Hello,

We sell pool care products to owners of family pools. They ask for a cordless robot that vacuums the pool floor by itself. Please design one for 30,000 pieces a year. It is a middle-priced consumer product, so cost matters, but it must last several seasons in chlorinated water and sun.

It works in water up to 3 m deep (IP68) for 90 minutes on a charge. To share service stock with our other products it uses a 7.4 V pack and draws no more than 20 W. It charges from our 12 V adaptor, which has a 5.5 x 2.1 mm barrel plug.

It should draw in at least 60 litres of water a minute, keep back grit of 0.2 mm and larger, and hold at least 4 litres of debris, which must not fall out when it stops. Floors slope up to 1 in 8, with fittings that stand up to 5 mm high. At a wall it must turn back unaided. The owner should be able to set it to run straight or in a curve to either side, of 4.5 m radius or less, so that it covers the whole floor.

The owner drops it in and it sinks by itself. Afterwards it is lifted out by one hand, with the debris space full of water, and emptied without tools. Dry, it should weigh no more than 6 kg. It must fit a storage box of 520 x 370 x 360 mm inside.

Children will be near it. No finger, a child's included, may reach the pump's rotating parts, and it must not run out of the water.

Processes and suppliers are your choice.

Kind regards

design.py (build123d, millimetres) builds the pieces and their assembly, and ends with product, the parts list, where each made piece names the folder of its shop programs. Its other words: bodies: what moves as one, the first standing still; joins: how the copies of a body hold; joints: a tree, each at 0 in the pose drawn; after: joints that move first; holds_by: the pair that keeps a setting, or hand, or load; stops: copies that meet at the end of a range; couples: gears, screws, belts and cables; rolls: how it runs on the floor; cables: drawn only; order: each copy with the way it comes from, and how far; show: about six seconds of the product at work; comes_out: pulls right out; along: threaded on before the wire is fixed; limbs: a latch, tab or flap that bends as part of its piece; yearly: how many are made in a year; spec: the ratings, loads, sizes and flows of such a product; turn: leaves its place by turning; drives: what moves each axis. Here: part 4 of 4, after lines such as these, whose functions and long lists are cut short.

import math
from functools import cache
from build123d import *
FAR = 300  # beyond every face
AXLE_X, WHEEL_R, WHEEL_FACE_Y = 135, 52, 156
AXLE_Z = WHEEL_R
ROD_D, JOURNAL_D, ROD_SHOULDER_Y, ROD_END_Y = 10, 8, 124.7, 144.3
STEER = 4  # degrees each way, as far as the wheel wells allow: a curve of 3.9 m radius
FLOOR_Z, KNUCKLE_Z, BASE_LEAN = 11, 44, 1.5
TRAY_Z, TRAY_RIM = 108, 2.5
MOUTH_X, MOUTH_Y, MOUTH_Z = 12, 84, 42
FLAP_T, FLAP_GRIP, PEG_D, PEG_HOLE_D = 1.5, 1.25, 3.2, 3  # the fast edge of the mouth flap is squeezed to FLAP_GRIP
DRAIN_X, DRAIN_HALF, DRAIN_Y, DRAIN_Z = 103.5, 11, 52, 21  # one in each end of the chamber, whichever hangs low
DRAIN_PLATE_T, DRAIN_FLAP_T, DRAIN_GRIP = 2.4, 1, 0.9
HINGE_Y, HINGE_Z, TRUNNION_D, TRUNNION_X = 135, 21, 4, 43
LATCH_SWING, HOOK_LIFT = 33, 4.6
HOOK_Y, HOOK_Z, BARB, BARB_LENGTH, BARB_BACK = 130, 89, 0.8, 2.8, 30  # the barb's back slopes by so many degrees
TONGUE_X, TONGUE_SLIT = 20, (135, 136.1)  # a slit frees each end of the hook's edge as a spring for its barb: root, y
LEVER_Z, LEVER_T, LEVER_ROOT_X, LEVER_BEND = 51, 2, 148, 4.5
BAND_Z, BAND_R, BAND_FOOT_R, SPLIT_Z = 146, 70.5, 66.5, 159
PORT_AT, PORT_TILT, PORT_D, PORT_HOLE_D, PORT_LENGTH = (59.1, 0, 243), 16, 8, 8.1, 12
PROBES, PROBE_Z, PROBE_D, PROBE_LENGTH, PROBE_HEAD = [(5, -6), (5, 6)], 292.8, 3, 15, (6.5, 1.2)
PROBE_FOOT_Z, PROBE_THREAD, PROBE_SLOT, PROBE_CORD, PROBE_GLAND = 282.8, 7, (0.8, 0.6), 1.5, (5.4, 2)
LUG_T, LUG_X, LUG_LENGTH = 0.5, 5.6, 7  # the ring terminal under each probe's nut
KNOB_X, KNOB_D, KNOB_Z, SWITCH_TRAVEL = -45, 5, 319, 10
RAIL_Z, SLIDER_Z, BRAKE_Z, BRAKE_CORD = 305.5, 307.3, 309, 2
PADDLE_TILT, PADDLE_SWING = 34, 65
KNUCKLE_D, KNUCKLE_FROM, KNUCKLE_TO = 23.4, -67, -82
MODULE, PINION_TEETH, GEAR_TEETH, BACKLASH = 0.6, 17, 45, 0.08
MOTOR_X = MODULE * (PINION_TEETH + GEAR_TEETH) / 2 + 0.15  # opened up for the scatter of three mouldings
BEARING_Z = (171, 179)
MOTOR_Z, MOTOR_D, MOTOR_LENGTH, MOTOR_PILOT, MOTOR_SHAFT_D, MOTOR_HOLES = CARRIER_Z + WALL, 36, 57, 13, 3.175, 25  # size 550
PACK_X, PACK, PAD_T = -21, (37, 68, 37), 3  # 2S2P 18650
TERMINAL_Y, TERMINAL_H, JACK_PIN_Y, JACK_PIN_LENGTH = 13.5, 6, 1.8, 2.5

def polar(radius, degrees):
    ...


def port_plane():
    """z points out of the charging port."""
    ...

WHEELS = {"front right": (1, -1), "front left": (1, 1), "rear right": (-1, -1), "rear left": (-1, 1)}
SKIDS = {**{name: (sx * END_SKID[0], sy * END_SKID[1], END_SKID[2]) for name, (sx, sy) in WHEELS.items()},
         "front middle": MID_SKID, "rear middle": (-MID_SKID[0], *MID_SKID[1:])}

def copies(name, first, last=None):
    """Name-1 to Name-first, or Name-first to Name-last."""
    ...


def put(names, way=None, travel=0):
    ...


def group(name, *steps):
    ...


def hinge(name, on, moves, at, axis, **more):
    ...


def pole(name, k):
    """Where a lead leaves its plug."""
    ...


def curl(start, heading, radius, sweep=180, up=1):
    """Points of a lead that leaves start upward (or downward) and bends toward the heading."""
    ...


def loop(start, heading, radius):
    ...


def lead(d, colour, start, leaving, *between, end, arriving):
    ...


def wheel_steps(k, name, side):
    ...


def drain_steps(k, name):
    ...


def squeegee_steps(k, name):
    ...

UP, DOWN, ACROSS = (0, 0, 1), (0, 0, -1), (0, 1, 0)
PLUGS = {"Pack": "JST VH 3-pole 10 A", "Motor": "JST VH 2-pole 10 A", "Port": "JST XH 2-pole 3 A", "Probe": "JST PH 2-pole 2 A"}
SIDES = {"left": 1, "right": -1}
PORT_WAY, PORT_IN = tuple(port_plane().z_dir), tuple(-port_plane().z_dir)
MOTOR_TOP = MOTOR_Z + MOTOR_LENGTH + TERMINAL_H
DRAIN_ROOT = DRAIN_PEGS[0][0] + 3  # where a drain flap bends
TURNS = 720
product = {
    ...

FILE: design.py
    "joins": [
        *([f"Drain flap-{k}", f"Drain plate-{k}", "press"] for k in (1, 2)),  # on its pegs, until the plate clamps it
        *([f"Drain plate-{k}", f"Drain mesh-{k}", "overmould"] for k in (1, 2)),
        *([bar, "Base-1", "glue"] for bar in copies("Ballast", 2)), *([lid, "Base-1", "weld"] for lid in copies("Ballast lid", 2)),
        *([pin, "Base-1", "press"] for pin in copies("End skid pin", 4)),
        ["Locking pin-1", "Axle beam-1", "press"], *([f"Locking pin-{k}", f"Axle-{k}", "press"] for k in (1, 2)),
        *([f"Tyre-{k}", f"Wheel-{k}", "overmould"] for k in range(1, 5)),
        *([f"Hub insert-{k}", f"Hub cap-{k}", "glue"] for k in range(1, 5)),
        ["Filter frame-1", "Filter mesh-1", "overmould"], ["Filter frame-1", "Base-1", "rests"],
        ["Swivel ring-1", "Top cover-1", "press"],  # a locating fit: the head traps it
        # Both bearings are a push fit, and are trapped between the pedestal's shoulder and the shaft's collar and circlip
        *([f"Bearing outer ring-{k}", "Sealed floor-1", "press"] for k in (1, 2)),
        *([f"Bearing inner ring-{k}", "Pump shaft-1", "press"] for k in (1, 2)),
        ["Shaft seal-1", "Sealed floor-1", "press"], ["Circlip-1", "Pump shaft-1", "snap"], ["Pinion-1", "Motor rotor-1", "press"],
        ["Pack pad-1", "Battery pack-1", "glue"],
        *([f"{name} socket-1", "Control board-1", "solder"] for name in PLUGS),
        *([f"{name} plug-1", f"{name} socket-1", "press"] for name in PLUGS),  # each has its maker's latch or detent
        ["Left handle half-1", "Right handle half-1", "weld"],  # ultrasonic, as are the floats and the ballast lids, on ridges that melt away and aren't drawn
        ["Lamp lens-1", "Dome-1", "glue"],  # solvent-bonded over 9 mm, and the water presses it onto its flange
        ["Port cap-1", "Charging socket-1", "press"], ["Magnet-1", "Slider-1", "glue"],  # the magnet is potted over against the water
        ["Friction ring-1", "Slider-1", "press"],  # it lies round the knob, squeezed under the panel
        *([copy, "Paddle-1", "weld"] for copy in copies("Paddle float", 2)),
        ["Side pin-1", "Sealed floor-1", "press"],  # barbed by its rolled rings
    ],
    "joints": [
        hinge("axle setting", "base", "front axle", (AXLE_X, 0, AXLE_Z), UP, range=[-STEER, STEER], after={"lever": LEVER_BEND}, holds_by=["Axle beam-1", "Base-1"]),
        *(hinge(f"{name} wheel", "front axle" if sx > 0 else "base", f"{name} wheel", (sx * AXLE_X, sy * ROD_END_Y, AXLE_Z), ACROSS) for name, (sx, sy) in WHEELS.items()),
        *(hinge(f"{name} skid", "base", f"{name} skid", at, ACROSS) for name, at in SKIDS.items()),
        *(hinge(f"{name} latch", "base", f"{name} latch", (0, s * HINGE_Y, HINGE_Z), (-s, 0, 0), range=[0, LATCH_SWING], after={f"{name} hook {end}": HOOK_LIFT for end in (1, 2)},
                holds_by=[f"{name} hook 1", "Top cover-1"])
          for name, s in SIDES.items()),
        {"name": "cover", "type": "slide", "on": "base", "moves": "cover", "at": [0, 0, TRAY_Z], "axis": list(UP), "range": [0, 80], "comes_out": True, "holds_by": "hand",
         "after": {f"{name} latch": LATCH_SWING for name in SIDES}},
        # The jet turns the head anticlockwise with 0.09 N m, of which the ring takes 0.045 under a dirty filter, until the paddle's finger meets a stop.
        # From rest, the paddle rises 30 degrees at most before drag lays it back. At a wall it floats up in a second, and lets go at 53 degrees.
        hinge("swivel", "cover", "head", (0, 0, BAND_Z), UP, after={"paddle": PADDLE_SWING}),
        hinge("paddle", "head", "paddle", (0, KNUCKLE_TO, SPLIT_Z), ACROSS, range=[0, PADDLE_SWING], holds_by="load"),
        hinge("impeller", "head", "impeller", (0, 0, BEARING_Z[0]), DOWN),
        hinge("rotor", "head", "rotor", (MOTOR_X, 0, MOTOR_Z), DOWN),
        {"name": "switch", "type": "slide", "on": "head", "moves": "slider", "at": [KNOB_X, 0, SLIDER_Z], "axis": [1, 0, 0], "range": [0, SWITCH_TRAVEL],
         "holds_by": ["Friction ring-1", "Switch panel-1"]},
    ],
    "stops": [
        *({"joint": "axle setting", "at": at, "between": ["Axle-1", "Base-1"]} for at in (-STEER, STEER)),
        *({"joint": "paddle", "at": at, "between": ["Paddle-1", "Sealed floor-1"]} for at in (0, PADDLE_SWING)),
        *({"joint": "switch", "at": at, "between": ["Slider-1", "Switch panel-1"]} for at in (0, SWITCH_TRAVEL)),
        *({"joint": f"{name} latch", "at": LATCH_SWING, "between": [f"Latch-{k}", "Base-1"]} for k, name in enumerate(SIDES, 1)),
    ],
    "couples": [{"follows": "rotor", "drive": "impeller", "ratio": -GEAR_TEETH / PINION_TEETH, "between": ["Pinion-1", "Pump gear-1"]}],
    "limbs": [
        {"name": "lever", "of": "Axle beam-1", "box": [[LEVER_ROOT_X - AXLE_X, -50, -25], [80, 50, 12]], "at": [LEVER_ROOT_X, 0, LEVER_Z], "axis": list(ACROSS), "range": [0, LEVER_BEND]},
        *({"name": f"{name} hook {end}", "of": f"Latch-{k}", "box": [[min(t * TONGUE_X, t * FAR), HOOK_Y - 1, HOOK_Z - 2], [max(t * TONGUE_X, t * FAR), sum(TONGUE_SLIT) / 2, HOOK_Z + 3]],
           "at": [s * t * TONGUE_X, s * (HOOK_Y + TONGUE_SLIT[0]) / 2, HOOK_Z + 1], "axis": [0, -s * t, 0], "range": [0, HOOK_LIFT]}
          for k, (name, s) in enumerate(SIDES.items(), 1) for end, t in ((1, 1), (2, -1))),
        {"name": "mouth flap", "of": "Mouth flap-1", "box": [[-MOUTH_X - 0.5, -FAR, -1], [FAR, FAR, 3]], "at": [-MOUTH_X - 0.5, 0, MOUTH_Z + FLAP_T / 2], "axis": [0, -1, 0], "range": [0, 40]},
        *({"name": f"{name} drain flap", "of": f"Drain flap-{k}", "box": [[DRAIN_ROOT, -FAR, -1], [FAR, FAR, 3]], "at": [s * (DRAIN_X + DRAIN_ROOT), 0, DRAIN_Z - DRAIN_FLAP_T / 2],
           "axis": [0, s, 0], "range": [0, 40]} for k, (name, s) in enumerate((("front", 1), ("rear", -1)), 1)),
    ],
    "rolls": {"along": [1, 0, 0], "wheels": [[f"{name} wheel", f"Tyre-{k}"] for k, name in enumerate(WHEELS, 1)]},
    # The motor gives 21 mN m at 6600 rpm and 2.7 A; the board must limit the draw to 20 W, or 2.7 A at 7.4 V. One spur stage, 17 to 45. The pump takes 2.3 A, which the pack gives for 90 minutes.
    "drives": [{"joint": "impeller", "by": ["Motor case-1", "Motor rotor-1"], "rated": 0.05, "peak": 0.05, "speed": 15000}],
    # Rails: 7.4 V, 2.3 A (2.7 A at most) from the pack, through a 7 A fuse; 5 V, 10 mA from a regulator behind the reed switch and its inrush resistor.
    # Motor: low-side transistor with shunt and flyback diode, two 20 AWG leads. Pack: two 20 AWG leads and its thermistor's lead.
    # Charging socket: 12 V, 0.7 A from the adaptor, through a fuse and a diode that keeps it dead in water, to the charger on the board; two 24 AWG leads.
    # The charger gives 8.4 V, 0.83 A, only while the pack's thermistor reads 0 to 50 C, whatever the switch. Water probes: a controller input and ground, two 28 AWG leads.
    # The slider's magnet works the reed switch on the board, which cuts the drive. The green and the red lamp are on the board, under one lens. No lead crosses the swivel.
    # The current limit, the start in water and the lamp's warning are the controller's program, which isn't written
    "cables": [
        *(lead(1.6, colour, pole("Pack", k), UP, *curl(pole("Pack", k), -46, 5.5), (pole("Pack", k)[0] + 8, -26, 272),
               end=(pole("Pack", k)[0] + 8, -28.5, MOTOR_Z + PACK[2]), arriving=DOWN) for k, colour in enumerate(("yellow", "black", "red"))),
        lead(1.6, "red", pole("Motor", 0), UP, *curl(pole("Motor", 0), 25, 6, 90), (-7, -12.5, 288), (4, -12.5, 280), (13, -10, 273), (17.5, -2, 269), (18.5, 7, 266.5),
             end=(MOTOR_X, TERMINAL_Y, MOTOR_TOP), arriving=(0, 0.6, -0.8)),
        lead(1.6, "black", pole("Motor", 1), UP, *curl(pole("Motor", 1), 0, 5.5, 90), (-5, -17.5, 287), (4, -17.3, 279), (14, -15, 270), end=(MOTOR_X, -TERMINAL_Y, MOTOR_TOP), arriving=(0.3, 0, -0.95)),
        # The dome's four leads are long enough to be plugged in while it is held beside the head, just before it is set on.
        # They then hang in loops beside the motor, which end above the carrier and inside the fence, so that they can't get into the seal or the gears.
        *(lead(1.2, colour, pole("Port", k), UP, *curl(pole("Port", k), 0, 4.2, 135), *over, (37, s * 13, 248), (39, s * 16, 226),
               *loop((39, s * 16, 211), -s * 47, 6), (45, s * 5.5, 221), (40.5, s * 2.8, 230), (40.8, s * 2, 236),
               end=port_plane().from_local_coords((s * JACK_PIN_Y, 0, -PORT_LENGTH - JACK_PIN_LENGTH)), arriving=PORT_WAY)
          for k, (s, colour, over) in enumerate(((-1, "red", [(16, 14, 275), (24, 8, 270), (33, -3, 263)]), (1, "black", [(16, 18, 274), (30, 16, 262)])))),
        lead(0.9, "white", pole("Probe", 0), UP, *curl(pole("Probe", 0), 55, 6.5, 90), (-2, 21, 279), (2, 27, 268), (6, 27, 250), *loop((8, 27, 216), -22, 5.3), (16, 23, 248), (12.5, 16, 259), (11.3, 1, 263.5), (10.8, -5, 269),
             end=(PROBES[0][0] + LUG_X, PROBES[0][1], PROBE_FOOT_Z - LUG_LENGTH), arriving=UP),
        lead(0.9, "white", pole("Probe", 1), UP, *curl(pole("Probe", 1), 75, 5.5, 90), (-5.5, 23, 278), (-1.5, 29, 267), (3, 30, 250), *loop((5, 30, 215), -16, 8.8), (20, 23, 250), (15.5, 18, 263), (11.5, 8.5, 269),
             end=(PROBES[1][0] + LUG_X, PROBES[1][1], PROBE_FOOT_Z - LUG_LENGTH), arriving=UP),
    ],
    "order": [
        group("dome", put("Dome-1"), put(copies("Probe seal", 2), UP, 8), put(copies("Water probe", 2), UP, 25), put(copies("Ring terminal", 2), DOWN, 115), put(copies("Probe nut", 2), DOWN, 115),
              put("Lamp lens-1", UP, 40), group("port", put("Charging socket-1"), put("Port seal-1", PORT_IN, 18)), put("@port", PORT_WAY, 20),
              {"put": ["Port nut-1"], "path": [[16 * step for step in PORT_IN], [0, 0, -80]]}, put("Port cap-1", PORT_WAY, 10), put("Tether screw-1", UP, 15),
              group("handle", put("Left handle half-1"), put("Right handle half-1", (0, -1, 0), 10)), put("@handle", (-1, 0, 0), 50), put(copies("Handle screw", 2), DOWN, 25),
              group("slider", put("Slider-1"), put("Magnet-1", DOWN, 6), put("Friction ring-1", UP, 15)), put("@slider", UP, 40),
              put("Switch panel-1", UP, 25), put(copies("Panel screw", 4), UP, 20)),
        # The lower bearing is pressed onto the shaft first, with an anvil under the shaft's collar. A sleeve on its outer ring pushes both into the pedestal.
        # The upper bearing follows under a ram that bears on both its rings, while an anvil backs the collar through the seal's empty seat.
        group("shaft", put("Pump shaft-1"), put(["Bearing outer ring-1", "Bearing inner ring-1"], UP, 30)),
        group("head", put("Sealed floor-1"), put("@shaft", DOWN, 50), put(["Bearing outer ring-2", "Bearing inner ring-2"], UP, 20),
              put("Shaft seal-1", DOWN, 30), put("Pump gear-1", UP, 15), put("Circlip-1", (-1, 0, 0), 15),
              group("motor", put(["Motor case-1", "Motor rotor-1"]), put("Pinion-1", DOWN, 10)),
              group("carrier", put("Motor carrier-1"), put("@motor", UP, 30), put(copies("Motor screw", 2), DOWN, 25)),
              put("@carrier", UP, 25), put(copies("Carrier screw", 3), UP, 45), put("Battery pack-1", UP, 70), put("Pack pad-1", UP, 30), put("Pack hood-1", UP, 70), put(copies("Hood screw", 3), UP, 80),
              group("board", put("Control board-1"), put([f"{name} socket-1" for name in PLUGS], UP, 5)), put("@board", UP, 10), put(copies("Board screw", 3), UP, 25),
              put([f"{name} plug-1" for name in PLUGS], UP, 12), put("Main seal-1", UP, 120), put("@dome", UP, 130), put(copies("Dome screw", 6), DOWN, 35),
              put("Impeller-1", DOWN, 25), put("Impeller washer-1", DOWN, 12), put("Impeller nut-1", DOWN, 12), put("Pump housing-1", DOWN, 25), put(copies("Band screw", 4), DOWN, 35),
              group("paddle", put("Paddle-1"), put(copies("Paddle float", 2), (polar(1, PADDLE_TILT)[1], 0, polar(1, PADDLE_TILT)[0]), 8)),
              put("@paddle", (0, -1, 0), 15), put("Side pin-1", (0, -1, 0), 52)),
        group("cover", put("Top cover-1"), put("Swivel ring-1", UP, 20), put(copies("Fin block", 2), UP, 45), put(copies("Fin screw", 4), DOWN, 65), put(copies("Head stop", 2), UP, 25),
              put(copies("Stop screw", 4), DOWN, 70), {"put": ["@head"], "turn": {"at": [0, 0, BAND_Z], "axis": list(UP), "angle": -10}, "path": [[0, 0, 30]]},
              put("Bottom plate-1", DOWN, 85), put(copies("Collar screw", 4), DOWN, 75)),
        put("Base-1"), put("Mouth flap-1", UP, 85), put("Flap keeper-1", UP, 85), put(copies("Keeper screw", 4), UP, 85),
        *drain_steps(1, "front"), *drain_steps(2, "rear"), put(copies("Drain screw", 4), UP, 110),
        *squeegee_steps(1, "front"), *squeegee_steps(2, "rear"), put(copies("Holder screw", 8), DOWN, 20),
        put(copies("Skid roller", 4), DOWN, 35), *(put([f"End skid pin-{k}", f"End skid pin-{k + 2}"], (0, s, 0), 45) for k, s in ((1, -1), (2, 1))),
        put(copies("Ballast", 2), UP, 100), put(copies("Ballast lid", 2), UP, 100),
        {"put": ["Axle beam-1"], "path": [[52, 0, 0], [5, 0, -7], [50, 0, 0]]}, put(copies("Axle", 2), ACROSS, 300), put(copies("Locking pin", 2), UP, 90),
        *(step for k, (name, (_, side)) in enumerate(WHEELS.items(), 1) for step in wheel_steps(k, name, side)),
        group("filter", put("Filter mesh-1"), put("Filter frame-1", UP, 15)), put("@filter", UP, 25), put("@cover", UP, 65),
        *({"put": [f"Latch-{k}"], "turn": {"at": [0, s * HINGE_Y, HINGE_Z], "axis": [-s, 0, 0], "angle": 20}, "path": [[0, 0, -14], [0, s * 50, 0]]} for k, s in enumerate(SIDES.values(), 1)),
        put(copies("Hinge plate", 2), DOWN, 15), put(copies("Hinge screw", 4), DOWN, 15),
    ],
    "show": [
        {"light": True, "move": {"impeller": TURNS, "roll": 260, "mouth flap": 40}, "seconds": 1.7},
        {"move": {"impeller": 2 * TURNS, "paddle": PADDLE_SWING}, "seconds": 0.7, "steady": True},
        {"move": {"impeller": 3 * TURNS, "swivel": 110}, "seconds": 0.9, "steady": True},
        {"move": {"impeller": 4 * TURNS, "swivel": 160, "paddle": 0}, "seconds": 0.5, "steady": True},
        {"move": {"impeller": 5 * TURNS, "swivel": 180}, "seconds": 0.3, "steady": True},
        {"move": {"impeller": 6 * TURNS, "roll": 0}, "seconds": 1.7},
        {"light": False, "move": {"switch": SWITCH_TRAVEL, "mouth flap": 0}, "seconds": 0.4},
    ],
    "spec": {"size": [470, 330, 320], "grams": 5400, "volts": 7.4, "watts": 20, "run_hours": 1.5, "ip": 68, "depth_m": 3, "use": "outdoor, wet",
             "flows": [{"of": "water", "bar": 0.1, "in": [0, 0, FLOOR_Z + 4], "out": [-84, -10, 156], "open": {"mouth flap": 40}, "bore": 10}]},
}
